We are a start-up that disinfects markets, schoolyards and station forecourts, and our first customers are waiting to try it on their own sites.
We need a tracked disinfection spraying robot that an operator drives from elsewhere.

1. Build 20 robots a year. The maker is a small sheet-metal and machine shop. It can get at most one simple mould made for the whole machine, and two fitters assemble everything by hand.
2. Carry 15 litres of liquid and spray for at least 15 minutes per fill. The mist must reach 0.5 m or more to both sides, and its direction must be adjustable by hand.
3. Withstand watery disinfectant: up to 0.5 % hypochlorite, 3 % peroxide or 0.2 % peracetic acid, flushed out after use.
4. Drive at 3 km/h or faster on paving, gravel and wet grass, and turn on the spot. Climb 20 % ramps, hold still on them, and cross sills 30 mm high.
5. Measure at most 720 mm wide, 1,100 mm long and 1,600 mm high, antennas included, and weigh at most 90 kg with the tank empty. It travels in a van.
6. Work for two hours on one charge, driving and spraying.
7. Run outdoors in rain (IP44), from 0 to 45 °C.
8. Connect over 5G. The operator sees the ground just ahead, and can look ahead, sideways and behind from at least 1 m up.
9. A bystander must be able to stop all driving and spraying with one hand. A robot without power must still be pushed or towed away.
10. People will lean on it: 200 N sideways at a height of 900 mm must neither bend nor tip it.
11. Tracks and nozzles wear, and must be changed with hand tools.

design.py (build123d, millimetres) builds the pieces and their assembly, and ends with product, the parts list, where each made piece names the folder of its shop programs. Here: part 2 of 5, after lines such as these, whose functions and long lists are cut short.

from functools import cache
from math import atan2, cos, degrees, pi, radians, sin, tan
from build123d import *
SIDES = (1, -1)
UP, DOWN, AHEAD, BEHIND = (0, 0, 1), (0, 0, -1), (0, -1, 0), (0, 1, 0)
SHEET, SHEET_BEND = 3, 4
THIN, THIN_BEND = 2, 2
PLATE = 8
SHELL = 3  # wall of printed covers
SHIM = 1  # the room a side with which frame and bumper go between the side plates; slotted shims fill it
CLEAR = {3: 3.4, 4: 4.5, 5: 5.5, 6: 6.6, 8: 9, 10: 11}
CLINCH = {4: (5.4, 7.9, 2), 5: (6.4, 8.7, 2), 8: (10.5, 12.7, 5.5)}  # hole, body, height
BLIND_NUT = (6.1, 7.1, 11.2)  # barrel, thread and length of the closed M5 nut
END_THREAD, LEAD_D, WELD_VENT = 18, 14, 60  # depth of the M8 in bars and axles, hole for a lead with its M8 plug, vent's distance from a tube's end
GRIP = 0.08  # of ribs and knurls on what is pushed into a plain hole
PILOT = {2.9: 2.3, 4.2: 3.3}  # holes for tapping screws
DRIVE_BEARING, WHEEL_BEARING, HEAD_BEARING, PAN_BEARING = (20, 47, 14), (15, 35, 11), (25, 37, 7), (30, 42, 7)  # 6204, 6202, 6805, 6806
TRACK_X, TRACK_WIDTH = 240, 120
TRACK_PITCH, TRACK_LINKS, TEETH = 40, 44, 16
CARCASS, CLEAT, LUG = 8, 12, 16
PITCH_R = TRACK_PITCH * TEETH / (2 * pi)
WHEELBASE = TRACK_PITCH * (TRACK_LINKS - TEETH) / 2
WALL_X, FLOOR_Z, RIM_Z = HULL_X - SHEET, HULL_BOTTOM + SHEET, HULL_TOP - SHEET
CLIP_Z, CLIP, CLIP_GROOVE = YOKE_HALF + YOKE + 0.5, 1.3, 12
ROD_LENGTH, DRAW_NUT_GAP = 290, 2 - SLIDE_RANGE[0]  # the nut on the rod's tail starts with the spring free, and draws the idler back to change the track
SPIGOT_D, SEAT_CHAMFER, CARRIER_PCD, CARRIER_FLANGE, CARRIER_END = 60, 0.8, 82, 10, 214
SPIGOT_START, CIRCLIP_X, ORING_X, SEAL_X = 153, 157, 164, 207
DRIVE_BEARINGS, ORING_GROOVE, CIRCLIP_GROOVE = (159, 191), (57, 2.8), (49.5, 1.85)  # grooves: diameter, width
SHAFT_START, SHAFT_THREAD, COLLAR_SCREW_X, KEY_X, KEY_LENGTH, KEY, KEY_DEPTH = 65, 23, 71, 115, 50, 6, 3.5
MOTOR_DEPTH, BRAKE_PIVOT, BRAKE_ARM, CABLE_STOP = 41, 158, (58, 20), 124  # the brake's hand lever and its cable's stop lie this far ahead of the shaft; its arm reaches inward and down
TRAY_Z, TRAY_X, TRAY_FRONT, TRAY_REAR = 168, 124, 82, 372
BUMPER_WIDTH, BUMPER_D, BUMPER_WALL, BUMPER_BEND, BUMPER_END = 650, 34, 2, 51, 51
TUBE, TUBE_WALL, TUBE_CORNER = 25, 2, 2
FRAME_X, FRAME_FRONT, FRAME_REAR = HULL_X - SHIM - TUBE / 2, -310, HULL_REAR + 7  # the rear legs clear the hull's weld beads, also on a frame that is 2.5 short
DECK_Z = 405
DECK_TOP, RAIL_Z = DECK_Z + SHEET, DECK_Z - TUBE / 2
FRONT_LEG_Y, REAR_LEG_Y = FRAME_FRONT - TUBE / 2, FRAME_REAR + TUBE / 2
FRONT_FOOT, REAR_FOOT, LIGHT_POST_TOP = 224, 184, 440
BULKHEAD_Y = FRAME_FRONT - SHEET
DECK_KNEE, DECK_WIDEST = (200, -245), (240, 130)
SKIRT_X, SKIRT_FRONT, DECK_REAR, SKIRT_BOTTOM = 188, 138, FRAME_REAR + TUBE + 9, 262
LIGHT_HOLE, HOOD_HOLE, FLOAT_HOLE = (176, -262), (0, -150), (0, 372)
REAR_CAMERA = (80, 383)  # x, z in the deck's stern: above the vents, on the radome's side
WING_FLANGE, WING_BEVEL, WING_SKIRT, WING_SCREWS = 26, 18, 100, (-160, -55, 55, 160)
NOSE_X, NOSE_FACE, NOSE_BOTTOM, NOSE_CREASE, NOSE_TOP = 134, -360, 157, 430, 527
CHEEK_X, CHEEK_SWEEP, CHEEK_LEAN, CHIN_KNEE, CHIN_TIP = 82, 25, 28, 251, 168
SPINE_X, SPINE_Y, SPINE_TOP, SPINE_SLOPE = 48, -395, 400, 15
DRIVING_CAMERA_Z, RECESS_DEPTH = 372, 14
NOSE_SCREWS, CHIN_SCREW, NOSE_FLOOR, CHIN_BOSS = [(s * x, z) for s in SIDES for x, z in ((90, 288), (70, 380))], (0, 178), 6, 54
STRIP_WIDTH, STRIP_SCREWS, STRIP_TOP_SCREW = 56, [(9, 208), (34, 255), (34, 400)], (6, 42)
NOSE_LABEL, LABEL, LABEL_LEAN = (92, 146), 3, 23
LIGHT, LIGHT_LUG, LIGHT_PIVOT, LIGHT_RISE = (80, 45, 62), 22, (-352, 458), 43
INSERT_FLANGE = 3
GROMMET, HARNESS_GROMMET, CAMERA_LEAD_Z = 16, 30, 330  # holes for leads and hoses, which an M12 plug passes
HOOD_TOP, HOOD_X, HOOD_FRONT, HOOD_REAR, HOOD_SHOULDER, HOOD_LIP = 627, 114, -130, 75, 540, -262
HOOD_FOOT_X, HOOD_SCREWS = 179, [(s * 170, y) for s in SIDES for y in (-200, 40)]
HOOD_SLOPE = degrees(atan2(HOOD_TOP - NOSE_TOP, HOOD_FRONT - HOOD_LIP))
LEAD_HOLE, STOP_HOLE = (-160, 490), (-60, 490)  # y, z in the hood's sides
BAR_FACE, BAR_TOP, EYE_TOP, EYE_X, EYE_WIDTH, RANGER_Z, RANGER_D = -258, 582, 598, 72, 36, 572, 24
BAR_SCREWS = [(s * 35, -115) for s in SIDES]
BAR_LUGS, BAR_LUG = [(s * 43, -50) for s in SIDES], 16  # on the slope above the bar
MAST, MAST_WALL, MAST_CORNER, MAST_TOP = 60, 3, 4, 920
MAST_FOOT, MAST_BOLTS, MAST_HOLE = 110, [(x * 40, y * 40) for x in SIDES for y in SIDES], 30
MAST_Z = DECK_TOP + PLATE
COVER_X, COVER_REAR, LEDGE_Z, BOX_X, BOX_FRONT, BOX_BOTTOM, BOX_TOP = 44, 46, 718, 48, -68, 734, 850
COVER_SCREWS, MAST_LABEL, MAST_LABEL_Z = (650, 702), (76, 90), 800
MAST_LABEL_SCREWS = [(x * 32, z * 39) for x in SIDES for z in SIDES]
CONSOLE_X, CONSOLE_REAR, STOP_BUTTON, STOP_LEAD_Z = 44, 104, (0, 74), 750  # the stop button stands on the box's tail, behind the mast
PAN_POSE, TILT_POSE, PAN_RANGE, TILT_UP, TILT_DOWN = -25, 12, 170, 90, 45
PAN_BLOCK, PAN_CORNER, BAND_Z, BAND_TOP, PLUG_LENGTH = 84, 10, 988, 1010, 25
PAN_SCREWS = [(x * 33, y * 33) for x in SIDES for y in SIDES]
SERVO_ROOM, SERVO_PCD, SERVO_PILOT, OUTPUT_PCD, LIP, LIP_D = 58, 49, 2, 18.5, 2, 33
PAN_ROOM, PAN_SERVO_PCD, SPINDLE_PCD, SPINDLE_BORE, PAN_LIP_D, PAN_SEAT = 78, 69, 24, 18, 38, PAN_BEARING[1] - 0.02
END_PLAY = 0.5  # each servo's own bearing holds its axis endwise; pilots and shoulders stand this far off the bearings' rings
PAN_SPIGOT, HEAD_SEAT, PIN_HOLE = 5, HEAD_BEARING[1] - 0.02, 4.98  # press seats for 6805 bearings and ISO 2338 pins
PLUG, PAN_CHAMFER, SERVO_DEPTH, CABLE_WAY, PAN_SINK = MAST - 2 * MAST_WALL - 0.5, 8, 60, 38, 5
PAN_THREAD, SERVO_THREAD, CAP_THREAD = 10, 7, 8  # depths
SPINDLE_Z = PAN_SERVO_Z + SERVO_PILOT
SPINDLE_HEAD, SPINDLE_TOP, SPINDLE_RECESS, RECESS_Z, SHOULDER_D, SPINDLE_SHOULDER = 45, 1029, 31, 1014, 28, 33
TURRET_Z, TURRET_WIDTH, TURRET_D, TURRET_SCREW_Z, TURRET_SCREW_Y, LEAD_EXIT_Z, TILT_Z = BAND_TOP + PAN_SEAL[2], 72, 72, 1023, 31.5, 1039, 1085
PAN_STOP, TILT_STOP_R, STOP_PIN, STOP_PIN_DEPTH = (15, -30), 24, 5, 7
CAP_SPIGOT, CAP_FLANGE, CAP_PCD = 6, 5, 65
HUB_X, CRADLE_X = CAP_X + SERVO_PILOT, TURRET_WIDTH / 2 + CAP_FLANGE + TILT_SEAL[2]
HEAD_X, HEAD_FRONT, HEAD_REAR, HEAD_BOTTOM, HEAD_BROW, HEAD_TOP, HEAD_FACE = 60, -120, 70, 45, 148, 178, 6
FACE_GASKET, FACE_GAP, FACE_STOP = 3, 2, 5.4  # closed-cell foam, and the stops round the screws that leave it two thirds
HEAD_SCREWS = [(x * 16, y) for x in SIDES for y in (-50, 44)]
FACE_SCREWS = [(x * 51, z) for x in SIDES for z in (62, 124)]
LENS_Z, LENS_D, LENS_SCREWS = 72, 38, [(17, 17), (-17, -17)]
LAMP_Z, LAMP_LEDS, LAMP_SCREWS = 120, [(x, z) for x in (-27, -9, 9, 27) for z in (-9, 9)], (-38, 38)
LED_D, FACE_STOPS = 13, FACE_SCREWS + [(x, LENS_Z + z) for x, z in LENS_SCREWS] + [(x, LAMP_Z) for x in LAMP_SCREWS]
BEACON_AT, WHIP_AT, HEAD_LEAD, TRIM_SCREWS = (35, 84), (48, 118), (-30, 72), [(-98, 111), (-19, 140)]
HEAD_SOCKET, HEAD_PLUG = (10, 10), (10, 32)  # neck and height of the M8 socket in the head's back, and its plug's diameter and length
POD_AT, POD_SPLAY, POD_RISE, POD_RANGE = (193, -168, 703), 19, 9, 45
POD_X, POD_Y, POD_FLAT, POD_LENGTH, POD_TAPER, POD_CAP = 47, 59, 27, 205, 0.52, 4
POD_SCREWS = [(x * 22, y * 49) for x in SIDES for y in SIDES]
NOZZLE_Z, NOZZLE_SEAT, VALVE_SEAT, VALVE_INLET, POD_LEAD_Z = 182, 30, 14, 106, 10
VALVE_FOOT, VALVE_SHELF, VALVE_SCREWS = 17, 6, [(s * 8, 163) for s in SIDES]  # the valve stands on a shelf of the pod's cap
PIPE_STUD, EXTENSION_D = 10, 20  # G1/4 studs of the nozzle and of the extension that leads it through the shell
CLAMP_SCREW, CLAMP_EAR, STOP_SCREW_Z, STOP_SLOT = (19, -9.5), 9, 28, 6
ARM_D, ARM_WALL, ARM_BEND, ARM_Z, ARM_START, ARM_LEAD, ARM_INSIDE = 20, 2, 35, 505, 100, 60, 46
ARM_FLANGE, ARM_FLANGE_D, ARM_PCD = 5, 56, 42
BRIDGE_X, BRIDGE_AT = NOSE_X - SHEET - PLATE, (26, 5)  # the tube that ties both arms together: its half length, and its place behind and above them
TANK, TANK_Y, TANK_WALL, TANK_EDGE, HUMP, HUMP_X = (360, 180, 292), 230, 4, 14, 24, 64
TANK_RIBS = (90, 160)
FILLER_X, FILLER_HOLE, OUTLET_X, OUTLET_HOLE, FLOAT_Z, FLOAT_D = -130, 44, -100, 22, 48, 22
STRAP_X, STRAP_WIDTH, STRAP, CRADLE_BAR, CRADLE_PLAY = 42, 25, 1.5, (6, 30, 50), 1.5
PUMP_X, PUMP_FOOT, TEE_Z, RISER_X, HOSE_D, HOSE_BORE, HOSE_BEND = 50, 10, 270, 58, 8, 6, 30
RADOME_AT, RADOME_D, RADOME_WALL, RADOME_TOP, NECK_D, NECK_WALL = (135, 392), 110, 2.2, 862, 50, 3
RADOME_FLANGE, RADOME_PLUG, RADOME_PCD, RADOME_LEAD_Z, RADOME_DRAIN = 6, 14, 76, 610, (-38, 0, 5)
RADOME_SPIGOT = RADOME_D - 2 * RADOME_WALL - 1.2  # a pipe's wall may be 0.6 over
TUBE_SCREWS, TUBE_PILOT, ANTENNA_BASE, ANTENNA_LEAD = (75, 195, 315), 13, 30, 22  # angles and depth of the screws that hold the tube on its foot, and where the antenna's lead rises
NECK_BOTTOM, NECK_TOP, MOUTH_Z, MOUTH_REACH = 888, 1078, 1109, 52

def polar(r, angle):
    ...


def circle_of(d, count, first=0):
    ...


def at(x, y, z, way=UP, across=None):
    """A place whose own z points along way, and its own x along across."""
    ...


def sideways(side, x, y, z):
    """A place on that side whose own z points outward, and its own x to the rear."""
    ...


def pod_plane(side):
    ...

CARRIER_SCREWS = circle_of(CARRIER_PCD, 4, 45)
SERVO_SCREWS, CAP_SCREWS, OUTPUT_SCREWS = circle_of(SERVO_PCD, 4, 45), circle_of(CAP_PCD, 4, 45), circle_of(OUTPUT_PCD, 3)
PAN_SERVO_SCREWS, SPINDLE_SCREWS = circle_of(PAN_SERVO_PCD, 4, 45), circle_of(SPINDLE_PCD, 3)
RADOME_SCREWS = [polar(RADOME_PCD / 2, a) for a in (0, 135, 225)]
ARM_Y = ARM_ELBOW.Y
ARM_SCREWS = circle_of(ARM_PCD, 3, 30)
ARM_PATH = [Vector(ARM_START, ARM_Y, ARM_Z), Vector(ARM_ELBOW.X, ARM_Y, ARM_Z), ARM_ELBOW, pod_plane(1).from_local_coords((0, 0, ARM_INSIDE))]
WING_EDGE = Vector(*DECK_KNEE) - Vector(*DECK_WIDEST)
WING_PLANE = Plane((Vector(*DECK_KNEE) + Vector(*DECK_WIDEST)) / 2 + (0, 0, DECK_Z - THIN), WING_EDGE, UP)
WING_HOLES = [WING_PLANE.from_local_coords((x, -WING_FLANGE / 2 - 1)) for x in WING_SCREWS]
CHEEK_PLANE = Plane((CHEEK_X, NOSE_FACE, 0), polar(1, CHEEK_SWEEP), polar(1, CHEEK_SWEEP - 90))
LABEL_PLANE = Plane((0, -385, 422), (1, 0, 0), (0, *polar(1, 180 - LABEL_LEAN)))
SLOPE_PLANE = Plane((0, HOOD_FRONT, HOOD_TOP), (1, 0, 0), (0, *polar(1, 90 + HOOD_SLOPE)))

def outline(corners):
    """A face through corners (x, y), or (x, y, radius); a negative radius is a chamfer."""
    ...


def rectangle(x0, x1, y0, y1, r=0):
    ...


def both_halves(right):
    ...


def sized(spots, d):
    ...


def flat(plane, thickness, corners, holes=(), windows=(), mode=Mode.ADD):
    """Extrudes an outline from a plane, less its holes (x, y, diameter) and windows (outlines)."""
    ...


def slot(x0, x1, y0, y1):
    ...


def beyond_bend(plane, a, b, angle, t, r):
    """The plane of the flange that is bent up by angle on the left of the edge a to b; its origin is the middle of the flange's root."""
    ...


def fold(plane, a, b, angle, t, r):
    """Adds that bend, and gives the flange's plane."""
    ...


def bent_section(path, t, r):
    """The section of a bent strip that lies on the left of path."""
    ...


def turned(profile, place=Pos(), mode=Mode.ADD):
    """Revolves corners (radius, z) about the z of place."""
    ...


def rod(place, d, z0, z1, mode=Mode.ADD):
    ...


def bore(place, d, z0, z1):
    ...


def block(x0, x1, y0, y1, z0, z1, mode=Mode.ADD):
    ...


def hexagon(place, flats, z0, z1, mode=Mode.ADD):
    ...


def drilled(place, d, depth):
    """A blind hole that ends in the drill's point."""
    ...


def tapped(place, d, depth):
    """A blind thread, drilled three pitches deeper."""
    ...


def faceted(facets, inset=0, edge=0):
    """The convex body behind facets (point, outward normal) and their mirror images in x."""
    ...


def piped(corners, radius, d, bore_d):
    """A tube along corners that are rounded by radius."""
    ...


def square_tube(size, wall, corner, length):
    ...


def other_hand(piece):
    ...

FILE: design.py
def make_deck():
    """The top, with the bulkhead behind the nose and three skirts round the pump folded down from it."""
    top, front, root = Plane.XY.offset(DECK_Z), FRAME_FRONT + SHEET_BEND, DECK_Z - SHEET_BEND
    bulkhead_x, skirt_rear, rear_x, drop = NOSE_X - 1, DECK_REAR - 3, SKIRT_X - 3, DECK_Z - SHEET_BEND - SKIRT_BOTTOM
    corners = both_halves([(bulkhead_x, front), (bulkhead_x, front + 5, 1.5), (bulkhead_x + 3, front + 5, 1.5), (bulkhead_x + 3, front), (164, front, 4), DECK_KNEE, (*DECK_WIDEST, 4),
                           (SKIRT_X - 6, DECK_WIDEST[1], 3), (SKIRT_X - 6, SKIRT_FRONT, 3), (SKIRT_X, SKIRT_FRONT), (SKIRT_X, skirt_rear), (rear_x, skirt_rear, 1.5), (rear_x, DECK_REAR)])
    holes = [(0, 0, MAST_HOLE), (*HOOD_HOLE, HARNESS_GROMMET), (*FLOAT_HOLE, GROMMET), *sized(MAST_BOLTS, CLINCH[8][0]), *sized(HOOD_SCREWS, CLINCH[5][0])]
    holes += [(RADOME_AT[0] + x, RADOME_AT[1] + y, CLEAR[6]) for x, y in RADOME_SCREWS] + [(RADOME_AT[0] + RADOME_DRAIN[0], RADOME_AT[1] + RADOME_DRAIN[1], 8)]
    windows = [rectangle(OUTLET_X - 31, OUTLET_X + 28, TANK_Y - 41, TANK_Y + 58, 6)]  # the tank lifts out with its valve shut
    windows += [rectangle(x - 32, x + 32, TANK_Y - 58, TANK_Y + 58, 12) for x in (0, -OUTLET_X)]
    windows += [rectangle(-120, 120, -268, -242, 12)]
    for s in SIDES:
        holes += [(s * RISER_X, ARM_Y, GROMMET), (s * LIGHT_HOLE[0], LIGHT_HOLE[1], GROMMET)] + [(s * p.X, p.Y, CLEAR[4]) for p in WING_HOLES]
        windows += [rectangle(s * 75 - 48, s * 75 + 48, -203, -95, 12), rectangle(s * 95 - 28, s * 95 + 28, -52, 52, 12)]
        windows += [slot(s * STRAP_X - 16, s * STRAP_X + 16, y - 2, y + 2) for y in (TANK_Y - TANK[1] / 2 - 2, TANK_Y + TANK[1] / 2 + 2)]
    vents = lambda xs: [slot(x - 4, x + 4, 35, drop - 25) for x in xs]
    half, middle = (skirt_rear - SKIRT_FRONT) / 2, (skirt_rear + SKIRT_FRONT) / 2
    with BuildPart() as part:
        flat(top, SHEET, corners, holes, windows)
        bulkhead = fold(top, (bulkhead_x, front), (-bulkhead_x, front), -90, SHEET, SHEET_BEND)
        flat(bulkhead, SHEET, both_halves([(bulkhead_x, 0), (bulkhead_x, root - CHIN_KNEE, 10), (CHEEK_X - 7, root - NOSE_BOTTOM - 1, 6)]),
             [(x, root - z, CLINCH[5][0]) for x, z in NOSE_SCREWS + [CHIN_SCREW]] + [(0, root - CAMERA_LEAD_Z, GROMMET)], [rectangle(-62, 62, root - 305, root - 205, 12), rectangle(-52, 52, root - 388, root - 350, 12)])
        for s in SIDES:
            skirt = fold(top, (s * SKIRT_X, middle + s * half), (s * SKIRT_X, middle - s * half), -90, SHEET, SHEET_BEND)
            hatch = [rectangle(TANK_Y - middle - 50, TANK_Y - middle + 110, 25, drop - 15, 12)] + vents(range(66, 130, 22))  # for the tank's valve, the strainer's bowl and the rear camera's plug
            flat(skirt, SHEET, [(-half, 0), (half, 0), (half, drop, 6), (-half, drop, 6)], windows=hatch if s < 0 else vents(range(-110, 120, 22)))
        stern = fold(top, (-rear_x, DECK_REAR), (rear_x, DECK_REAR), -90, SHEET, SHEET_BEND)
        flat(stern, SHEET, both_halves([(rear_x, 0), (rear_x, drop, 6)]),
             [(REAR_CAMERA[0] + x, root - REAR_CAMERA[1], d) for x, d in ((0, 18.5), (-14, CLEAR[3]), (14, CLEAR[3]))], vents(range(-110, 120, 22)))
    return part.part


@cache
def make_right_wing():
    half = WING_EDGE.length / 2
    with BuildPart() as part:
        flat(WING_PLANE, THIN, [(-half, 0), (-half, -WING_FLANGE, 4), (half, -WING_FLANGE, 4), (half, 0)], [(x, -WING_FLANGE / 2 - 1, CLINCH[4][0]) for x in WING_SCREWS])
        bevel = fold(WING_PLANE, (-half, 0), (half, 0), -45, THIN, THIN_BEND)
        flat(bevel, THIN, rectangle(-half, half, 0, WING_BEVEL))
        skirt = fold(bevel, (-half, WING_BEVEL), (half, WING_BEVEL), -58, THIN, THIN_BEND)
        flat(skirt, THIN, [(-half, 0), (half, 0), (half, 4), (half + 4, 4), (half + 4, WING_SKIRT), (-half + 60, WING_SKIRT, 20), (-half, WING_SKIRT - 30, 10)])
        front = fold(skirt, (half + 4, WING_SKIRT), (half + 4, 4), -52, THIN, THIN_BEND)
        edge = (WING_SKIRT - 4) / 2
        flat(front, THIN, [(-edge, 0), (edge, 0), (edge + 11, 20, 4), (edge + 9, 58, 3), (12 - edge, 31, 3), (-edge - 14, 35, 10), (-edge - 14, 13, 10), (-edge, 13, 3)])
    return part.part


def make_left_wing():
    return other_hand(make_right_wing())


def make_hood():
    top, slope = Plane.XY.offset(HOOD_TOP - SHEET), tan(radians(HOOD_SLOPE))
    lean = degrees(atan2(NOSE_X - HOOD_X, HOOD_TOP - HOOD_SHOULDER))
    setback = lambda angle: (SHEET + SHEET_BEND) * tan(radians(angle) / 2)
    x, front, rear = HOOD_X - setback(90 - lean), HOOD_FRONT + setback(HOOD_SLOPE), HOOD_REAR - setback(90)
    upper = (HOOD_TOP - HOOD_SHOULDER) / cos(radians(lean)) - setback(90 - lean) - setback(lean)
    lower = HOOD_SHOULDER - setback(lean) - DECK_TOP - SHEET - SHEET_BEND
    shoulder_y, inner = HOOD_FRONT - (HOOD_TOP - HOOD_SHOULDER - 1) / slope, NOSE_X - SHEET - 0.5
    mast = MAST / 2 + 2.5
    with BuildPart() as part:
        flat(top, SHEET, both_halves([(x - 3, front), (x - 3, front + 3, 1.5), (x, front + 3), (x, rear - 3), (x - 3, rear - 3, 1.5), (x - 3, rear)]), windows=[rectangle(-mast, mast, -mast, mast, 4)])
        brow = fold(top, (x - 3, front), (3 - x, front), -HOOD_SLOPE, SHEET, SHEET_BEND)
        down = lambda z: (HOOD_TOP - z) / sin(radians(HOOD_SLOPE)) - setback(HOOD_SLOPE)
        flat(brow, SHEET, both_halves([(x - 3, 0), (x + 2, 5), (inner, down(HOOD_SHOULDER)), (inner, down(NOSE_TOP))]),
             [(u, -v - setback(HOOD_SLOPE), d) for u, v, d in sized(BAR_SCREWS, CLEAR[4]) + sized(BAR_LUGS, CLINCH[4][0])], [slot(s * EYE_X - 6, s * EYE_X + 6, 76, 108) for s in SIDES])
        back = fold(top, (3 - x, rear), (x - 3, rear), -90, SHEET, SHEET_BEND)
        flat(back, SHEET, both_halves([(x - 3, 0), (x + 3, 5), (inner, HOOD_TOP - HOOD_SHOULDER - setback(90)), (inner, HOOD_TOP - DECK_TOP - setback(90) - 1)]),
             windows=[rectangle(-100, 100, 40, 190, 16)])  # the window faces the tank
        for s in SIDES:
            on = lambda plane, y, v, *more: (s * (plane.origin.Y - y), v, *more)
            edge = lambda plane, v, y0, y1: (on(plane, y1, v), on(plane, y0, v))[::s]
            facet = fold(top, *((s * x, rear - 3), (s * x, front + 3))[::s], lean - 90, SHEET, SHEET_BEND)
            flat(facet, SHEET, [on(facet, *c) for c in ((rear - 3, 0), (HOOD_REAR, 5), (HOOD_REAR, upper), (shoulder_y, upper), (HOOD_FRONT - 12, 4), (front + 3, 0))])
            wall = fold(facet, *edge(facet, upper, shoulder_y, HOOD_REAR), -lean, SHEET, SHEET_BEND)
            hole = lambda y, z, d: on(wall, y, wall.origin.Z - z, d)
            holes = [hole(ARM_Y, ARM_Z, ARM_D + 1), hole(*LEAD_HOLE, GROMMET)] + [hole(ARM_Y + y, ARM_Z + z, CLEAR[5]) for y, z in ARM_SCREWS] + [hole(*STOP_HOLE, GROMMET)] * (s > 0)
            vents = [[on(wall, y, v, 3) for y, v in ((y0, 25), (y0 + 6, 25), (y0 + 6, 95), (y0, 95))] for y0 in range(-25, 55, 16)]
            flat(wall, SHEET, [on(wall, *c) for c in ((HOOD_REAR, 0), (HOOD_REAR, lower), (-232, lower), (-232, lower - 5, 1.5), (-235, lower - 5, 1.5), (-235, lower + 6), (HOOD_LIP, lower + 6),
                                                      (HOOD_LIP, wall.origin.Z - NOSE_TOP), (shoulder_y, 0))], holes, vents)
            foot = fold(wall, *edge(wall, lower, -232, HOOD_REAR), 90, SHEET, SHEET_BEND)
            width = HOOD_FOOT_X - NOSE_X - SHEET_BEND
            flat(foot, SHEET, [on(foot, *c) for c in ((HOOD_REAR, 0), (HOOD_REAR, width, 6), (-232, width, 6), (-232, 0))],
                 [on(foot, y, u - NOSE_X - SHEET_BEND, 6) for u, y in HOOD_SCREWS if u > 0])
    return part.part


def make_sensor_bar():
    with BuildPart() as part:
        for wall, mode in ((0, Mode.ADD), (SHELL, Mode.SUBTRACT)):
            inner, outer = EYE_X - EYE_WIDTH / 2 + wall, EYE_X + EYE_WIDTH / 2 - wall
            corners = both_halves([(outer - 12, NOSE_TOP, 3), (outer, 556, 6), (outer, EYE_TOP - wall, 8 - wall), (inner, EYE_TOP - wall, 8 - wall), (inner, BAR_TOP - wall, 2 + wall)])
            flat(Plane.XZ.offset(-HOOD_FRONT), HOOD_FRONT - BAR_FACE - wall, corners, mode=mode)
            if not wall:
                chamfer(part.faces().sort_by(Axis.Y)[0].edges(), 1.5)
        for x, y in BAR_SCREWS:
            rod(SLOPE_PLANE.location * Pos(x, y, 0), 11, 0, 26)
            bore(SLOPE_PLANE.location * Pos(x, y, 0), PILOT[4.2], 0, 16)
        for x, y in BAR_LUGS:
            flat(SLOPE_PLANE, SHELL, [(x - BAR_LUG / 2, y - 28), (x + BAR_LUG / 2, y - 28), (x + BAR_LUG / 2, y + BAR_LUG / 2, BAR_LUG / 2), (x - BAR_LUG / 2, y + BAR_LUG / 2, BAR_LUG / 2)], [(x, y, CLEAR[4])])
        for s in SIDES:
            rod(at(s * EYE_X, BAR_FACE, RANGER_Z, BEHIND), RANGER_D + 7, 2, 10)
            bore(at(s * EYE_X, BAR_FACE, RANGER_Z, BEHIND), RANGER_D, 0, 10)
        for x in range(-20, 21, 10):
            flat(Plane.XZ.offset(-BAR_FACE - SHELL), SHELL, slot(x - 2, x + 2, 548, 574), mode=Mode.SUBTRACT)
        split(bisect_by=SLOPE_PLANE)
    return part.part


def strip_bend():
    root = NOSE_CREASE - THIN_BEND * tan(radians(CHEEK_LEAN) / 2)
    return CHEEK_PLANE, (0, root), (STRIP_WIDTH, root), -CHEEK_LEAN, THIN, THIN_BEND


def strip_seats(side):
    """Where the white strip's screws enter the nose."""
    seats = [(CHEEK_PLANE, spot) for spot in STRIP_SCREWS] + [(beyond_bend(*strip_bend()), STRIP_TOP_SCREW)]
    flip = lambda v: (side * v.X, v.Y, v.Z)
    return [at(*flip(plane.from_local_coords(spot)), flip(plane.z_dir)) for plane, spot in seats]


def make_nose():
    upper = beyond_bend(*strip_bend())
    body = [((0, NOSE_FACE, 0), AHEAD), (tuple(CHEEK_PLANE.origin), tuple(CHEEK_PLANE.z_dir)), (tuple(upper.origin), tuple(upper.z_dir)),
            ((0, NOSE_FACE, NOSE_CREASE), (0, *polar(1, 180 - CHEEK_LEAN))), ((NOSE_X - SHIM, 0, 0), (1, 0, 0)), ((NOSE_X, 0, CHIN_KNEE), (CHIN_KNEE - CHIN_TIP, 0, CHEEK_X - NOSE_X)),
            ((0, 0, NOSE_BOTTOM), DOWN), ((0, 0, NOSE_TOP), UP), ((0, 0, 0), BEHIND)]
    spine = [((0, SPINE_Y, 0), AHEAD), ((SPINE_X, SPINE_Y, 0), (4, -1, 0)), ((0, SPINE_Y, SPINE_TOP), (0, *polar(1, 90 + SPINE_SLOPE))), ((0, SPINE_Y, 198), (0, -1, -1)), ((0, 0, NOSE_BOTTOM + 6), DOWN), ((0, -346, 0), BEHIND)]
    plinth = [(tuple(LABEL_PLANE.origin), tuple(LABEL_PLANE.z_dir)), ((44, 0, 0), (1, 0, 0)), ((0, 0, 416), DOWN), ((0, 0, NOSE_TOP - 4), UP), ((0, -296, 0), BEHIND)]
    recess, skin = SPINE_Y + RECESS_DEPTH, faceted(body, edge=2.5) + faceted(spine, edge=4) + faceted(plinth, edge=2)
    with BuildPart() as inside:
        block(-38, 38, SPINE_Y + 1, recess + SHELL, DRIVING_CAMERA_Z - 23, DRIVING_CAMERA_Z + 23)
        for x, z in NOSE_SCREWS + [CHIN_SCREW]:
            rod(at(x, BULKHEAD_Y, z, AHEAD), 17, 0, 90)
        for seat in strip_seats(1) + strip_seats(-1):
            rod(seat, 11, -14, 0)
    with BuildPart() as part:
        add(skin)
        for facets in (body, spine, plinth):
            add(faceted(facets, SHELL) - inside.part, mode=Mode.SUBTRACT)
        block(-200, 200, BULKHEAD_Y, 10, 0, DECK_TOP + 1, Mode.SUBTRACT)
        block(-200, 200, HOOD_LIP - 1.5, 10, 0, HOOD_TOP, Mode.SUBTRACT)
        flat(Plane.XZ.offset(-recess), RECESS_DEPTH, rectangle(-35, 35, DRIVING_CAMERA_Z - 20, DRIVING_CAMERA_Z + 20, 4), mode=Mode.SUBTRACT)
        for x, d in ((0, 18.5), (-14, CLEAR[3]), (14, CLEAR[3])):
            bore(at(x, recess, DRIVING_CAMERA_Z, BEHIND), d, 0, SHELL)
        for z in (214, 338):
            block(-40, 40, SPINE_Y, SPINE_Y + 1, z - 1, z + 1, Mode.SUBTRACT)
        for (x, z), floor in [(spot, NOSE_FLOOR) for spot in NOSE_SCREWS] + [(CHIN_SCREW, CHIN_BOSS)]:
            bore(at(x, BULKHEAD_Y, z, AHEAD), 6, 0, floor)
            bore(at(x, BULKHEAD_Y, z, AHEAD), 11, floor, 90)
        for seat in strip_seats(1) + strip_seats(-1):
            bore(seat, PILOT[4.2], -14, 0)
    return part.part


@cache
def make_right_nose_strip():
    root, half = strip_bend()[1][1], STRIP_WIDTH / 2
    corners = [(0, root), (0, 306, 2), (17, 306, 2), (17, 271, 2), (0, 271, 2), (0, 226, 4), (-19, 222, 12), (-19, 196, 12), (0, 192, 4), (0, CHIN_TIP - 4, 1.5),
               (STRIP_WIDTH, CHIN_KNEE, 8), (STRIP_WIDTH, root)]
    with BuildPart() as part:
        flat(CHEEK_PLANE, THIN, corners, sized(STRIP_SCREWS, CLEAR[5]))
        upper = fold(*strip_bend())
        flat(upper, THIN, [(-half, 0), (half, 0), (half, 88, 3), (half - 12, 88, 3), (-half, 14, 10)], [(*STRIP_TOP_SCREW, CLEAR[5])])
    return part.part


def make_left_nose_strip():
    return other_hand(make_right_nose_strip())


def make_nose_label():
    with BuildPart() as part:
        flat(Plane.XY, LABEL, rectangle(-NOSE_LABEL[0] / 2, NOSE_LABEL[0] / 2, 0, NOSE_LABEL[1], 4))
    return part.part


def make_light_bracket():
    """Its origin is on the post; the light pivots between its ears."""
    half, y, z = LIGHT_LUG / 2 + THIN, LIGHT_PIVOT[0] - FRONT_LEG_Y, LIGHT_PIVOT[1] - LIGHT_POST_TOP - INSERT_FLANGE
    with BuildPart() as part:
        flat(Plane.XZ.offset(-11), 22 - y, bent_section([(-half, z + 10), (-half, 0), (half, 0), (half, z + 10)], THIN, THIN_BEND))
        flat(Plane.YZ.offset(-half), 2 * half, [(y - 11, 0), (11, 0), (11, 13, 2), (y + 8, z + 10, 6), (y - 11, z + 10, 8)], [(y, z, CLEAR[6])], mode=Mode.INTERSECT)
        bore(Pos(), CLEAR[6], 0, THIN)
    return part.part


# Mast and head


def make_mast_foot():
    half = MAST_FOOT / 2
    with BuildPart() as part:
        flat(Plane.XY, PLATE, rectangle(-half, half, -half, half, 10), [(0, 0, MAST_HOLE), *sized(MAST_BOLTS, CLEAR[8])])
    return part.part


def make_mast_tube():
    with BuildPart() as part:
        square_tube(MAST, MAST_WALL, MAST_CORNER, MAST_TOP - MAST_Z)
        for x, y in circle_of(MAST, 4):
            bore(at(x, y, MAST_TOP - PLUG_LENGTH / 2 - MAST_Z, (x, y, 0)), CLEAR[5], -MAST_WALL, 0)
        for z in COVER_SCREWS:
            bore(at(0, MAST / 2, z - MAST_Z, BEHIND), 3, -MAST_WALL, 0)
    return part.part


def make_mast_cover():
    """A sleeve, a ledge, and the box whose tail carries the stop button; its origin is on the hood."""
    steps = [(COVER_X, -COVER_X, COVER_REAR, HOOD_TOP, BOX_BOTTOM + 6), (BOX_X + 1, -60, COVER_REAR, LEDGE_Z, LEDGE_Z + 10), (BOX_X, BOX_FRONT, COVER_REAR, BOX_BOTTOM, BOX_TOP),
             (CONSOLE_X, 0, CONSOLE_REAR, BOX_BOTTOM, BOX_TOP)]
    mast, label = MAST / 2 + 0.6, MAST_LABEL_Z - HOOD_TOP
    with BuildPart() as part:
        for wall, mode in ((0, Mode.ADD), (SHELL, Mode.SUBTRACT)):
            for x, front, rear, z0, z1 in steps:
                with BuildPart(mode=mode) as step:
                    flat(Plane.XY.offset(z0 - HOOD_TOP + wall), z1 - z0 - 2 * wall, rectangle(wall - x, x - wall, front + wall, rear - wall, (8 if front else 5) - wall))
                    if not wall and z0 > HOOD_TOP:
                        chamfer(step.edges().filter_by(Plane.XY), 2)
        flat(Plane.XY, BOX_TOP - HOOD_TOP, rectangle(-mast, mast, -mast, mast, MAST_CORNER), mode=Mode.SUBTRACT)
        for z in COVER_SCREWS:
            rod(at(0, 0, z - HOOD_TOP, BEHIND), 12, MAST / 2, COVER_REAR)
            bore(at(0, 0, z - HOOD_TOP, BEHIND), CLEAR[3], MAST / 2, COVER_REAR)
        flat(Plane.XZ.offset(-CONSOLE_REAR), SHELL, rectangle(-26, 26, label - 34, label + 34, 4), mode=Mode.SUBTRACT)
        for y, inward in ((BOX_FRONT, BEHIND), (CONSOLE_REAR, AHEAD)):
            for x, z in MAST_LABEL_SCREWS:
                rod(at(x, y, label + z, inward), 8, 0, 9)
                bore(at(x, y, label + z, inward), PILOT[2.9], 0, 9)
        bore(Pos(*STOP_BUTTON, BOX_TOP - HOOD_TOP), 22.5, -SHELL, 0)
        bore(Pos(*STOP_BUTTON, BOX_BOTTOM - HOOD_TOP), 4, 0, SHELL)
        bore(at(CONSOLE_X, STOP_BUTTON[1], STOP_LEAD_Z - HOOD_TOP, (1, 0, 0)), GROMMET, -SHELL, 0)
    return part.part


def make_mast_label():
    w, h = MAST_LABEL[0] / 2, MAST_LABEL[1] / 2
    with BuildPart() as part:
        flat(Plane.XY, LABEL, rectangle(-w, w, -h, h, 4), sized(MAST_LABEL_SCREWS, CLEAR[3]))
    return part.part


def make_pan_housing():
    """Its origin is on top of the mast, into which its plug reaches."""
    half, plug, top = PAN_BLOCK / 2, PLUG / 2, BAND_Z - MAST_TOP
    with BuildPart() as part:
        flat(Plane.XY, top, rectangle(-half, half, -half, half, PAN_CORNER))
        chamfer(part.faces().sort_by(Axis.Z)[0].edges(), PAN_CHAMFER)
        flat(Plane.XY.offset(-PLUG_LENGTH), PLUG_LENGTH, rectangle(-plug, plug, -plug, plug, MAST_CORNER))
        chamfer(part.faces().sort_by(Axis.Z)[0].edges(), 1)
        bore(Pos(), PAN_ROOM, top - SERVO_DEPTH, top)
        bore(Pos(), CABLE_WAY, -PLUG_LENGTH, top)
        for x, y in PAN_SCREWS:
            tapped(Pos(x, y, top), 4, PAN_THREAD)
        for x, y in circle_of(2 * plug, 4):
            bore(at(x, y, -PLUG_LENGTH / 2, (x, y, 0)), 5, -12, 0)
    return part.part


def make_pan_plate():
    """The bright band: two 6806 bearings are pressed in from below by their outer rings, and the servo's pilot closes the bore."""
    half, top = PAN_BLOCK / 2, BAND_TOP - BAND_Z
    with BuildPart() as part:
        flat(Plane.XY, top, rectangle(-half, half, -half, half, PAN_CORNER), sized(PAN_SCREWS, CLEAR[4]))
        turned([(0, -PAN_SPIGOT), (PAN_ROOM / 2 - 0.03, -PAN_SPIGOT, -0.5), (PAN_ROOM / 2 - 0.03, 0), (0, 0)])
        turned([(0, -PAN_SPIGOT), (PAN_SEAT / 2, -PAN_SPIGOT), (PAN_SEAT / 2, top - LIP), (PAN_LIP_D / 2, top - LIP), (PAN_LIP_D / 2, top), (0, top)], mode=Mode.SUBTRACT)
        chamfer(part.faces().sort_by(Axis.Z)[0].inner_wires()[0].edges(), 0.5)
        for x, y in PAN_SCREWS:
            bore(Pos(x, y, top), 8, -PAN_SINK, 0)
        for x, y in PAN_SERVO_SCREWS:
            tapped(at(x, y, -PAN_SPIGOT, DOWN), 3, SERVO_THREAD)
        drilled(Pos(-PAN_STOP[0], -PAN_STOP[1], top), PIN_HOLE, STOP_PIN_DEPTH + 1)
    return part.part


def make_pan_spacer():
    r, height = PAN_BEARING[1] / 2 - 0.05, BAND_TOP - LIP - SPINDLE_Z - 2 * PAN_BEARING[2]
    with BuildPart() as part:
        turned([(PAN_LIP_D / 2, 0), (r, 0, -0.3), (r, height, -0.3), (PAN_LIP_D / 2, height)])
    return part.part


def make_pan_spindle():
    """It slides through both inner rings by hand, down to the servo's output."""
    seat, head, shoulder = PAN_BEARING[0] / 2 - 0.01, SPINDLE_HEAD / 2 - 0.02, BAND_TOP - LIP + END_PLAY
    stations = [(SPINDLE_BORE / 2, SPINDLE_Z), (seat, SPINDLE_Z, -0.4), (seat, shoulder), (SPINDLE_SHOULDER / 2, shoulder), (SPINDLE_SHOULDER / 2, BAND_TOP + 0.5), (head, BAND_TOP + 0.5),
                (head, SPINDLE_TOP, -0.8), (SPINDLE_RECESS / 2, SPINDLE_TOP), (SPINDLE_RECESS / 2, RECESS_Z), (SPINDLE_BORE / 2, RECESS_Z)]
    with BuildPart() as part:
        turned([(r, z - SPINDLE_Z, *more) for r, z, *more in stations])
        for x, y in SPINDLE_SCREWS:
            bore(Pos(x, y, 0), CLEAR[3], 0, RECESS_Z - SPINDLE_Z)
        bore(at(0, 0, TURRET_SCREW_Z - SPINDLE_Z, BEHIND), 4, -SPINDLE_HEAD / 2, SPINDLE_HEAD / 2)
    return part.part

def make_turret():
    """Its origin is on the tilt axis."""
    r, half, base = TURRET_D / 2, TURRET_WIDTH / 2, TURRET_Z - TILT_Z
    with BuildPart() as part:
        flat(Plane.YZ.offset(-half), TURRET_WIDTH, [(-r, base), (r, base), (r, r, r), (-r, r, r)], [(0, 0, SERVO_ROOM)])
        bore(Pos(), SPINDLE_HEAD, base, SPINDLE_TOP - TILT_Z)
        bore(Pos(), SPINDLE_RECESS, base, -20)
        bore(at(0, 0, LEAD_EXIT_Z - TILT_Z, (-1, 0, 0)), LEAD_D, 0, half)
        drilled(at(*PAN_STOP, base, DOWN), PIN_HOLE, STOP_PIN_DEPTH + 1)
        for s in SIDES:
            bore(at(0, 0, TURRET_SCREW_Z - TILT_Z, (0, s, 0)), CLEAR[4], 0, r)
            bore(at(0, 0, TURRET_SCREW_Z - TILT_Z, (0, s, 0)), 8, TURRET_SCREW_Y, r)
            for y, z in CAP_SCREWS:
                tapped(sideways(s, half, y, z), 3, CAP_THREAD)
    return part.part


def make_tilt_cap():
    """Seat for a 6805 bearing; the right one also carries the servo."""
    spigot, seat, top = SERVO_ROOM / 2 - 0.03, HEAD_SEAT / 2, CAP_SPIGOT + CAP_FLANGE
    with BuildPart() as part:
        turned([(seat, 0, -0.5), (spigot, 0, -0.5), (spigot, CAP_SPIGOT), (TURRET_D / 2, CAP_SPIGOT), (TURRET_D / 2, top, -0.5), (LIP_D / 2, top), (LIP_D / 2, top - LIP), (seat, top - LIP)])
        for x, y in CAP_SCREWS:
            bore(Pos(x, y, 0), CLEAR[3], CAP_SPIGOT, top)
        for x, y in SERVO_SCREWS:
            tapped(at(x, y, 0, DOWN), 3, SERVO_THREAD)
        drilled(Pos(TILT_STOP_R, 0, top), PIN_HOLE, STOP_PIN_DEPTH + 1)
    return part.part


def make_tilt_hub():
    """Screws pass through it into the servo on the right, and end in its own threads on the left."""
    seat, shoulder, length = HEAD_BEARING[0] / 2 - 0.01, HEAD_BEARING[2] + END_PLAY, CRADLE_X - HUB_X
    with BuildPart() as part:
        turned([(0, 0), (seat, 0, -0.4), (seat, shoulder), (SHOULDER_D / 2, shoulder), (SHOULDER_D / 2, length, -0.5), (0, length)])
        for x, y in OUTPUT_SCREWS:
            bore(Pos(x, y, 0), CLEAR[3], 0, length)
            tapped(Pos(-x, -y, length), 3, CAP_THREAD)
    return part.part


@cache
def make_right_head_bracket():
    outer, front, rear, nose = CRADLE_X + SHEET, -62, 56, 32
    with BuildPart() as part:
        flat(Plane.XZ.offset(-rear), rear - front, bent_section([(outer, -nose), (outer, HEAD_BOTTOM), (1, HEAD_BOTTOM)], SHEET, SHEET_BEND))
        flat(Plane.YZ.offset(-outer), 2 * outer, [(front, HEAD_BOTTOM), (front, 24, 4), (-nose, 10, 10), (-nose, -nose, nose), (nose, -nose, nose), (nose, 10, 10), (rear, 24, 4), (rear, HEAD_BOTTOM)],
             [(z, -y, CLEAR[3]) for y, z in OUTPUT_SCREWS], mode=Mode.INTERSECT)
        with BuildSketch(Plane.YZ):
            SlotArc(Edge.make_circle(TILT_STOP_R, start_angle=-92 - TILT_DOWN, end_angle=TILT_UP - 88), STOP_PIN + 1)
        extrude(amount=outer, mode=Mode.SUBTRACT)
        for x, y in HEAD_SCREWS[:2]:
            bore(Pos(x, y, HEAD_BOTTOM), CLEAR[4], -SHEET, 0)
    return part.part


def make_left_head_bracket():
    return other_hand(make_right_head_bracket())


def head_facets():
    rise = degrees(atan2(HEAD_TOP - HEAD_BROW, 130))
    forehead = polar(1, 90 + rise)
    return [((HEAD_X, 0, 0), (1, 0, 0)), ((0, 0, HEAD_BOTTOM), DOWN), ((0, 0, HEAD_TOP), UP), ((0, HEAD_REAR, 0), BEHIND), ((0, HEAD_FRONT, HEAD_BROW), (0, *forehead)),
            ((HEAD_X, 0, HEAD_BOTTOM + 7), (1, 0, -1)), ((HEAD_X, 0, HEAD_TOP - 12), (1, 0, 1)), ((HEAD_X, HEAD_FRONT, HEAD_BROW - 12), (1, *forehead)),
            ((0, HEAD_REAR, HEAD_TOP - 24), (0, 1, 1)), ((0, HEAD_FRONT - 40, 0), AHEAD)]


def make_head_shell():
    with BuildPart() as part:
        add(faceted(head_facets(), edge=3))
        add(faceted(head_facets(), SHELL), mode=Mode.SUBTRACT)
        block(-HEAD_X, HEAD_X, HEAD_FRONT - 40, HEAD_FRONT, 0, HEAD_TOP, Mode.SUBTRACT)
        for x, z in FACE_SCREWS:
            rod(at(x, HEAD_FRONT, z, BEHIND), 14, 0, 12)
            bore(at(x, HEAD_FRONT, z, BEHIND), PILOT[2.9], 0, 12)
        for x, y in HEAD_SCREWS:
            rod(Pos(x, y, HEAD_BOTTOM), 11, 0, 9)
            bore(Pos(x, y, HEAD_BOTTOM), 5, 0, 9)
        for s in SIDES:
            bore(at(s * WHIP_AT[0], HEAD_REAR, WHIP_AT[1], BEHIND), 6.6, -SHELL, 0)
            for y, z in TRIM_SCREWS:
                rod(sideways(s, HEAD_X, y, z), 8, -8, -1)
                bore(sideways(s, HEAD_X, y, z), PILOT[2.9], -8, 0)
        bore(sideways(1, HEAD_X, *BEACON_AT), 22.5, -SHELL, 0)
        bore(at(HEAD_LEAD[0], HEAD_REAR, HEAD_LEAD[1], BEHIND), HEAD_SOCKET[0] + 0.5, -SHELL, 0)
    return part.part


def make_head_face():
    """The front plate, under a visor."""
    face = HEAD_FRONT - HEAD_FACE
    with BuildPart() as part:
        add(faceted(head_facets(), edge=3))
        block(-HEAD_X, HEAD_X, HEAD_FRONT - FACE_GAP, HEAD_REAR, 0, HEAD_TOP, Mode.SUBTRACT)
        with BuildPart(mode=Mode.SUBTRACT):
            add(faceted(head_facets(), SHELL))
            block(-HEAD_X, HEAD_X, face, HEAD_REAR, 0, HEAD_TOP, Mode.SUBTRACT)
        flat(Plane.YZ.offset(-HEAD_X), 2 * HEAD_X, [(face, 0), (face, 100), (face - 10, 132), (face - 10, HEAD_TOP), (face - 40, HEAD_TOP), (face - 40, 0)], mode=Mode.SUBTRACT)
        for x, z in FACE_STOPS:
            rod(at(x, HEAD_FRONT, z, AHEAD), FACE_STOP, 0, FACE_GAP)
        for x, z, d in face_holes(0.5) + sized(FACE_STOPS, CLEAR[3]):
            bore(at(x, HEAD_FRONT, z, AHEAD), d, 0, HEAD_FACE)
    return part.part


def face_holes(play=0):
    return [(0, LENS_Z, LENS_D + play)] + [(x, LAMP_Z + z, LED_D + play) for x, z in LAMP_LEDS]


def make_face_gasket():
    """One sheet behind the face seals the shell's mouth and the fronts of camera and lamp."""
    corners = both_halves([(HEAD_X - 7, HEAD_BOTTOM, 3), (HEAD_X, HEAD_BOTTOM + 7, 3), (HEAD_X, HEAD_BROW - 12, 3), (HEAD_X - 12, HEAD_BROW, 3)])
    with BuildPart() as part:
        flat(Plane.XY, FACE_GASKET, corners, face_holes() + sized(FACE_STOPS, FACE_STOP))
    return part.part


def make_head_trim():
    with BuildPart() as part:
        flat(Plane.XY, LABEL, [(-112, 100, 4), (-8, 100, 20), (-8, 160, 3), (-30, 155, 3), (-30, 122, 8), (-108, 122, 4)], sized(TRIM_SCREWS, CLEAR[3]))
    return part.part


# Spray system


@cache
def make_right_spray_arm():
    with BuildPart() as part:
        piped(ARM_PATH, ARM_BEND, ARM_D, ARM_D - 2 * ARM_WALL)
        bore(pod_plane(1).location * at(0, 0, STOP_SCREW_Z, (-1, 0, 0)), 3, 0, ARM_D / 2)
    return part.part


def make_left_spray_arm():
    return other_hand(make_right_spray_arm())


def make_arm_flange():
    with BuildPart() as part:
        with BuildSketch():
            Circle(ARM_FLANGE_D / 2)
            Circle(ARM_D / 2 + 0.15, mode=Mode.SUBTRACT)
            with Locations(*ARM_SCREWS):
                Circle(CLEAR[5] / 2, mode=Mode.SUBTRACT)
        extrude(amount=ARM_FLANGE)
    return part.part


def make_bridge_plate():
    """Inside the hood's wall; its origin is on the arm, whose three screws it takes."""
    with BuildPart() as part:
        flat(Plane.XY, PLATE, rectangle(-27, 44, -29, 23, 6), [(0, 0, ARM_D + 2), *sized(ARM_SCREWS, 5)])
    return part.part


def make_bridge_tube():
    with BuildPart() as part:
        square_tube(TUBE, TUBE_WALL, TUBE_CORNER, 2 * BRIDGE_X)
    return part.part


def pod_body(z0, z1, wall=0):
    """The six-sided, tapered pod between two stations."""
    sections = []
    for z in (z0, z1):
        k = 1 - (1 - POD_TAPER) * z / POD_LENGTH
        corners = both_halves([(POD_FLAT * k - 0.7 * wall, wall - POD_Y * k, 7 - wall), (POD_X * k - 1.05 * wall, 0, 12 - wall), (POD_FLAT * k - 0.7 * wall, POD_Y * k - wall, 7 - wall)])
        sections.append(Pos(0, 0, z) * outline(corners))
    with BuildPart() as body:
        loft(sections, ruled=True)
    return body.part


def make_pod_shell():
    port = at(0, 0, NOZZLE_Z, (1, 0, 0))
    with BuildPart() as part:
        add(pod_body(POD_CAP, POD_LENGTH))
        chamfer(part.faces().sort_by(Axis.Z)[-1].edges(), 2)
        with BuildPart(mode=Mode.SUBTRACT):
            add(pod_body(0, POD_LENGTH - SHELL, 2.5))
            for x, y in POD_SCREWS:
                rod(Pos(x, y * 1.04, 0), 13, 0, POD_CAP + 13, Mode.SUBTRACT)
        rod(port, 28, VALVE_SEAT + 4, NOZZLE_SEAT - 0.8)
        bore(port, EXTENSION_D + 1.5, VALVE_SEAT, NOZZLE_SEAT)
        flat(Plane.YZ.offset(-POD_X), 10, slot(-3, 3, -3, POD_LEAD_Z + 3), mode=Mode.SUBTRACT)
        for x, y in POD_SCREWS:
            bore(Pos(x, y, POD_CAP), PILOT[2.9], 0, 11)
    return part.part


def make_pod_cap():
    """Its hub turns on the arm, as far as the stop screw's slot lets it, and the split collar in front locks it. A ribbed shelf carries the valve."""
    x, z = CLAMP_SCREW
    back, screws = VALVE_FOOT + VALVE_SHELF, VALVE_SCREWS[0][1]
    with BuildPart() as part:
        add(pod_body(0, POD_CAP))
        chamfer(part.faces().sort_by(Axis.Z)[0].edges(), 1.5)
        rod(Pos(), 30, -16, ARM_INSIDE - 2)
        block(0, x + 6, -CLAMP_EAR, CLAMP_EAR, -16, -3)
        turned([(0, -16), (ARM_D / 2 + 0.2, -16), (ARM_D / 2 + 0.2, ARM_INSIDE), (0, ARM_INSIDE)], mode=Mode.SUBTRACT)
        block(0, 30, -1.5, 1.5, -16, -3, Mode.SUBTRACT)
        block(-4, 30, -20, 20, -3, -1.5, Mode.SUBTRACT)
        bore(at(x, 0, z, BEHIND), CLEAR[4], -CLAMP_EAR, CLAMP_EAR)
        flat(Plane.XY.offset(STOP_SCREW_Z - STOP_SLOT / 2), STOP_SLOT, [(0, 0), polar(30, 181 - POD_RANGE), polar(30, 179 + POD_RANGE)], mode=Mode.SUBTRACT)
        for s in SIDES:
            bore(at(0, 0, STOP_SCREW_Z, polar(1, 180 + s * (POD_RANGE - 1))), STOP_SLOT, 0, 20)
        flat(Plane.XZ.offset(-back), VALVE_SHELF, both_halves([(18, POD_CAP), (13, screws + 8, 3)]), sized(VALVE_SCREWS, CLEAR[4]))
        flat(Plane.YZ.offset(-2), 4, [(back, POD_CAP), (46, POD_CAP), (back + 3, screws), (back, screws)])
        block(-2, 2, 14, VALVE_FOOT, POD_CAP, ARM_INSIDE - 2)
        for x, y in POD_SCREWS:
            bore(Pos(x, y, 0), CLEAR[3], 0, POD_CAP)
    return part.part


def tank_body(wall=0):
    x, shoulder, slant = TANK[0] / 2 - wall, TANK[2] - wall, wall * tan(pi / 8)
    corners = both_halves([(x, wall, 18 - wall), (x, shoulder, 18 - wall), (HUMP_X + HUMP - slant, shoulder, 20 + wall), (HUMP_X - slant, shoulder + HUMP, 20 - wall)])
    with BuildPart() as body:
        flat(Plane.XZ.offset(wall - TANK[1] / 2), TANK[1] - 2 * wall, corners)
        fillet(body.edges().filter_by(Plane.XZ), TANK_EDGE - wall)
        for s, z in [(s, z) for s in SIDES for z in TANK_RIBS]:
            bore(at(0, s * (TANK[1] / 2 + 20), z, (1, 0, 0)), 50 + 2 * wall, -TANK[0], TANK[0])
    return body.part


def make_tank():
    with BuildPart() as part:
        add(tank_body())
        add(tank_body(TANK_WALL), mode=Mode.SUBTRACT)
        bore(Pos(FILLER_X, 0, TANK[2]), FILLER_HOLE, -2 * TANK_WALL, 0)
        bore(Pos(OUTLET_X, 0, 0), OUTLET_HOLE, 0, 2 * TANK_WALL)
        bore(at(0, TANK[1] / 2, FLOAT_Z, BEHIND), FLOAT_D, -2 * TANK_WALL, 0)
    return part.part


def make_radome_foot():
    plug, top = RADOME_SPIGOT / 2, RADOME_FLANGE + RADOME_PLUG
    with BuildPart() as part:
        turned([(0, 0), (RADOME_D / 2, 0, -0.5), (RADOME_D / 2, RADOME_FLANGE), (plug, RADOME_FLANGE), (plug, top, -1), (0, top)])
        for x, y, d in sized(RADOME_SCREWS, 6) + [(0, 0, 8), RADOME_DRAIN]:
            bore(Pos(x, y, 0), d, 0, top)
        for seat in tube_seats(RADOME_FLANGE, RADOME_SPIGOT):
            bore(seat, PILOT[4.2], -TUBE_PILOT, 0)
    return part.part


def tube_seats(foot, d=RADOME_D):
    """Where the screws of the radome's tube, which stands at that height, cross a diameter."""
    return [at(*polar(d / 2, a), foot + RADOME_PLUG / 2, (*polar(1, a), 0)) for a in TUBE_SCREWS]


def make_radome_tube():
    """Drain pipe, 110 x 2.2."""
    foot = DECK_TOP + RADOME_FLANGE
    with BuildPart() as part:
        turned(rectangle(RADOME_D / 2 - RADOME_WALL, RADOME_D / 2, 0, RADOME_TOP - foot))
        bore(at(0, 0, RADOME_LEAD_Z - foot, (1, 0, 0)), GROMMET, 0, RADOME_D / 2)
        for seat in tube_seats(0):
            bore(seat, CLEAR[4], -2 * RADOME_WALL, 0)
    return part.part


def make_radome_neck():
    """Drain pipe, 50 x 3."""
    with BuildPart() as part:
        turned(rectangle(NECK_D / 2 - NECK_WALL, NECK_D / 2, 0, NECK_TOP - NECK_BOTTOM))
    return part.part


# Standard parts

HEADS = {"button": {3: (5.7, 1.65, 2), 4: (7.6, 2.2, 2.5), 5: (9.5, 2.75, 3), 6: (10.5, 3.3, 4), 8: (14, 4.4, 5)},  # diameter, height, key
         "cap": {3: (5.5, 3, 2.5), 4: (7, 4, 3), 6: (10, 6, 5), 8: (13, 8, 6)}, "tapping": {2.9: (5.5, 2.4, 2), 4.2: (8, 3.5, 3)}}
NUTS = {4: (7, 3.2, 5), 5: (8, 4.7, 6.2), 10: (16, 8.4, 11.4)}  # flats, height, height with the nylon insert


@cache
def make_screw(kind, d, length):
    head, height, key = HEADS[kind][d]
    crown = [(head / 2, 0.15 * height), (0.45 * head, 0.42 * height), (0.34 * head, 0.75 * height), (0.2 * head, height)] if kind == "button" else [(head / 2, height, -0.1 * d)]
    tip = [(0.1 * d, -length), (d / 2, 0.8 * d - length)] if kind == "tapping" else [(d / 2, -length, -min(0.12 * d, 0.6))]
    with BuildPart() as part:
        turned([(0, -length), *tip, (d / 2, 0), (head / 2, 0), *crown, (0, height)])
        hexagon(Pos(), key, 0.4 * height, height, Mode.SUBTRACT)
    return part.part


def make_countersunk_screw():
    with BuildPart() as part:
        turned([(0, -35), (3, -35, -0.6), (3, -3.72), (6.72, 0), (0, 0)])
        hexagon(Pos(), 4, -2.6, 0, Mode.SUBTRACT)
    return part.part


def make_set_screw():
    with BuildPart() as part:
        turned([(0, -6), (3, -6, -1), (3, 0, -0.4), (0, 0)])
        hexagon(Pos(), 3, -2.5, 0, Mode.SUBTRACT)
    return part.part


def make_tension_rod():
    """Threaded rod, A2-70, locked in the yoke between two nuts."""
    with BuildPart() as part:
        turned([(0, -ROD_LENGTH), (5, -ROD_LENGTH, -0.6), (5, 0, -0.6), (0, 0)])
    return part.part


@cache
def make_nut(d, locking=True):
    flats, height, insert = NUTS[d]
    with BuildPart() as part:
        hexagon(Pos(), flats, 0, height)
        if locking:
            turned([(0, height), (0.47 * flats, height), (0.4 * flats, insert), (0, insert)])
        bore(Pos(), d, 0, insert)
    return part.part


@cache
def make_panel_nut(d, flats, height):
    with BuildPart() as part:
        hexagon(Pos(), flats, 0, height)
        bore(Pos(), d, 0, height)
    return part.part


@cache
def make_ring(inside, outside, z0, z1):
    """Washers, inserts, standoffs and sleeves."""
    with BuildPart() as part:
        turned(rectangle(inside / 2, outside / 2, z0, z1))
    return part.part


@cache
def make_clinch_nut(d):
    hole, body, height = CLINCH[d]
    hole += GRIP if d == 8 else 0  # the knurled shank of the M8
    with BuildPart() as part:
        turned([(d / 2, -0.9), (hole / 2, -0.9), (hole / 2, 0), (body / 2, 0), (body / 2, height), (d / 2, height)])
    return part.part


def make_blind_nut():
    (hole, body, height), (barrel, depth, length) = CLINCH[5], BLIND_NUT
    knurl = hole + GRIP
    with BuildPart() as part:
        turned([(2.5, -0.9), (knurl / 2, -0.9), (knurl / 2, 0), (body / 2, 0), (body / 2, height), (barrel / 2, height), (barrel / 2, length, -0.5), (0, length), (0, depth + 2), (2.5, depth)])
    return part.part


@cache
def make_pin(d, length):
    """Dowel pins and clinch studs."""
    with BuildPart() as part:
        turned([(0, 0), (d / 2, 0), (d / 2, length, -0.1 * d), (0, length)])
    return part.part


@cache
def make_bearing_ring(size, outer):
    inside, outside, width = size
    race = inside + 0.32 * (outside - inside)
    with BuildPart() as part:
        turned([(race / 2 + 0.3, 0), (outside / 2, 0, -0.3), (outside / 2, width, -0.3), (race / 2 + 0.3, width)] if outer else rectangle(inside / 2, race / 2, 0, width))
    return part.part


def make_e_clip():
    with BuildPart() as part:
        turned(rectangle(CLIP_GROOVE / 2, 11.5, 0, CLIP))
        block(0, 12, -5.2, 5.2, 0, CLIP, Mode.SUBTRACT)
    return part.part


def make_circlip():
    with BuildPart() as part:
        turned(rectangle(20.5, CIRCLIP_GROOVE[0] / 2, 0, 1.75))
        block(0, 25, -4, 4, 0, 1.75, Mode.SUBTRACT)
    return part.part


def make_shaft_seal():
    with BuildPart() as part:
        turned([(17.5, 0), (17.5, 7), (10.6, 7), (9.9, 3), (12, 2), (12.5, 5), (15.5, 5), (15.5, 0)])
    return part.part


def make_o_ring():
    with BuildPart() as part:
        Torus(29.5, 1)
    return part.part


@cache
def make_v_ring(d, section, body, height):
    root, rim = height - body, d / 2 + section
    with BuildPart() as part:
        turned([(0.485 * d, root), (d / 2 + 1.5, root), (rim, 0), (rim + 1, 0), (d / 2 + 2.5, root + 1), (rim, root + 1.2), (rim, height), (0.485 * d, height)])
    return part.part


@cache
def make_grommet(hole):
    """On the sheet's face at z = 0."""
    r = hole / 2
    with BuildPart() as part:
        turned([(r - 2.5, 2, 1), (r + 2, 2, 1), (r + 2, 0), (r, 0), (r, -SHEET), (r + 1.2, -SHEET), (r, -SHEET - 2), (r - 2.5, -SHEET - 2, 1)])
    return part.part


def make_shim():
    with BuildPart() as part:
        flat(Plane.XY, SHIM, rectangle(-10, 10, -10, 10, 2), windows=[slot(-CLEAR[8] / 2, 20, -CLEAR[8] / 2, CLEAR[8] / 2)])
    return part.part


def make_key():
    with BuildPart() as part:
        flat(Plane.YZ.offset(DRIVE_BEARING[0] / 2 - KEY_DEPTH), KEY, slot(-KEY / 2, KEY / 2, -KEY_LENGTH / 2, KEY_LENGTH / 2))
    return part.part


def make_pillar():
    length = TRAY_Z - FLOOR_Z
    with BuildPart() as part:
        hexagon(Pos(), 10, 0, length)
        bore(Pos(), 5, 0, 15)
        bore(Pos(), 5, length - 15, length)
    return part.part


def make_tube_insert():
    half = (TUBE + GRIP) / 2 - TUBE_WALL
    with BuildPart() as part:
        flat(Plane.XY, INSERT_FLANGE, rectangle(-TUBE / 2, TUBE / 2, -TUBE / 2, TUBE / 2, TUBE_CORNER))
        block(-half, half, -half, half, -20, 0)
        bore(Pos(), 6, -20, INSERT_FLANGE)
    return part.part


def make_bumper_plug():
    r = (BUMPER_D + GRIP) / 2 - BUMPER_WALL
    with BuildPart() as part:
        turned([(0, 0), (r - 2, 0), (r - 2, -14), (r, -14, -0.8), (r, 0), (BUMPER_D / 2, 0), (BUMPER_D / 2, 3, 2), (0, 3)])
    return part.part


# Bought units


def make_track():
    """Its origin is on the idler's axis, x to the rear and z across."""
    def link(k):
        run, arc = k * TRACK_PITCH, pi * PITCH_R
        lap, run = divmod(run, WHEELBASE + arc)
        place = Pos(run - WHEELBASE / 2, 0) if run < WHEELBASE else Pos(WHEELBASE / 2, 0) * Rot(0, 0, degrees((run - WHEELBASE) / PITCH_R))
        return Pos(WHEELBASE / 2, 0) * Rot(0, 0, 180 * lap) * place * Pos(0, -PITCH_R)

    skin = CARCASS / 2
    with BuildPart() as tread:
        flat(Plane.XY.offset(-TRACK_WIDTH / 2), TRACK_WIDTH, [(-8.5, 1 - skin), (-5, -skin - CLEAT), (5, -skin - CLEAT), (8.5, 1 - skin)])
        for s in SIDES:
            flat(Plane.YZ.offset(-7), 14, [(skin - 1, s * 12.5), (skin + LUG, s * 15), (skin + LUG, s * 23), (skin - 1, s * 26)])
    with BuildPart() as part:
        with BuildSketch(Plane.XY.offset(-TRACK_WIDTH / 2)):
            with Locations((WHEELBASE / 2, 0)):
                SlotCenterToCenter(WHEELBASE, 2 * PITCH_R + CARCASS)
                SlotCenterToCenter(WHEELBASE, 2 * PITCH_R - CARCASS, mode=Mode.SUBTRACT)
        extrude(amount=TRACK_WIDTH)
        with Locations(*[link(k + 0.5) for k in range(TRACK_LINKS)]):
            add(tread.part)
        with Locations(*[link(k) for k in range(TRACK_LINKS)]):
            Box(23, CARCASS + 4, 20, mode=Mode.SUBTRACT)
    return part.part


def make_gearmotor():
    """Its origin is on the mounting face; motor, brake and encoder follow one another along -x."""
    motor = at(0, 0, -MOTOR_DEPTH, (-1, 0, 0))
    with BuildPart() as part:
        flat(Plane.XY.offset(-80), 80, rectangle(-48, 48, -42, 42, 8))
        turned([(0, 48), (40, 48), (40, 148, 3), (36, 148), (36, 152), (38, 152), (38, 190, 3), (30, 190), (30, 212, 4), (0, 212)], motor)
        block(-124, -96, -12, 12, -92, -70)
        block(-186, -168, -8, 8, -90, -70)
        block(-207, -195, -7, 7, -90, -66)
        flat(Plane.YZ.offset(-CABLE_STOP - 3), 3, rectangle(-26, 26, -105, -70, 3), sized(pair(BRAKE_ARM[1], -MOTOR_DEPTH - BRAKE_ARM[0]), 4.5))
        for s in SIDES:
            bore(at(-BRAKE_PIVOT, 0, -MOTOR_DEPTH, (0, s, 0)), 4.06, 32.9, 38)
        bore(Pos(), SPIGOT_D, SPIGOT_START - WALL_X - 0.5, 0)
        bore(Pos(), 30.1, -80, 0)
        for x, y in CARRIER_SCREWS:
            bore(Pos(x, y, 0), 6, -16, 0)
    return part.part


def make_brake_lever():
    """The brake's hand release: a fork on two upright pins, which the brake's own springs return. Its x points to the robot's middle."""
    reach, drop = BRAKE_ARM
    corners = [(-5, 42), (26, 42, 10), (50, 16, 10), (50, 8 - drop, 3), (reach + 5, 6 - drop, 3), (reach + 5, -6 - drop, 3), (26, -42, 10), (-5, -42),
               (-5, -38.2), (20, -38.2, 10), (43, -14, 10), (43, 14, 10), (20, 38.2, 10), (-5, 38.2)]
    with BuildPart() as part:
        flat(Plane.XZ.offset(-2.5), 5, corners)
        for s in SIDES:
            rod(Pos(), 4, s * 33, s * 40)
    return part.part
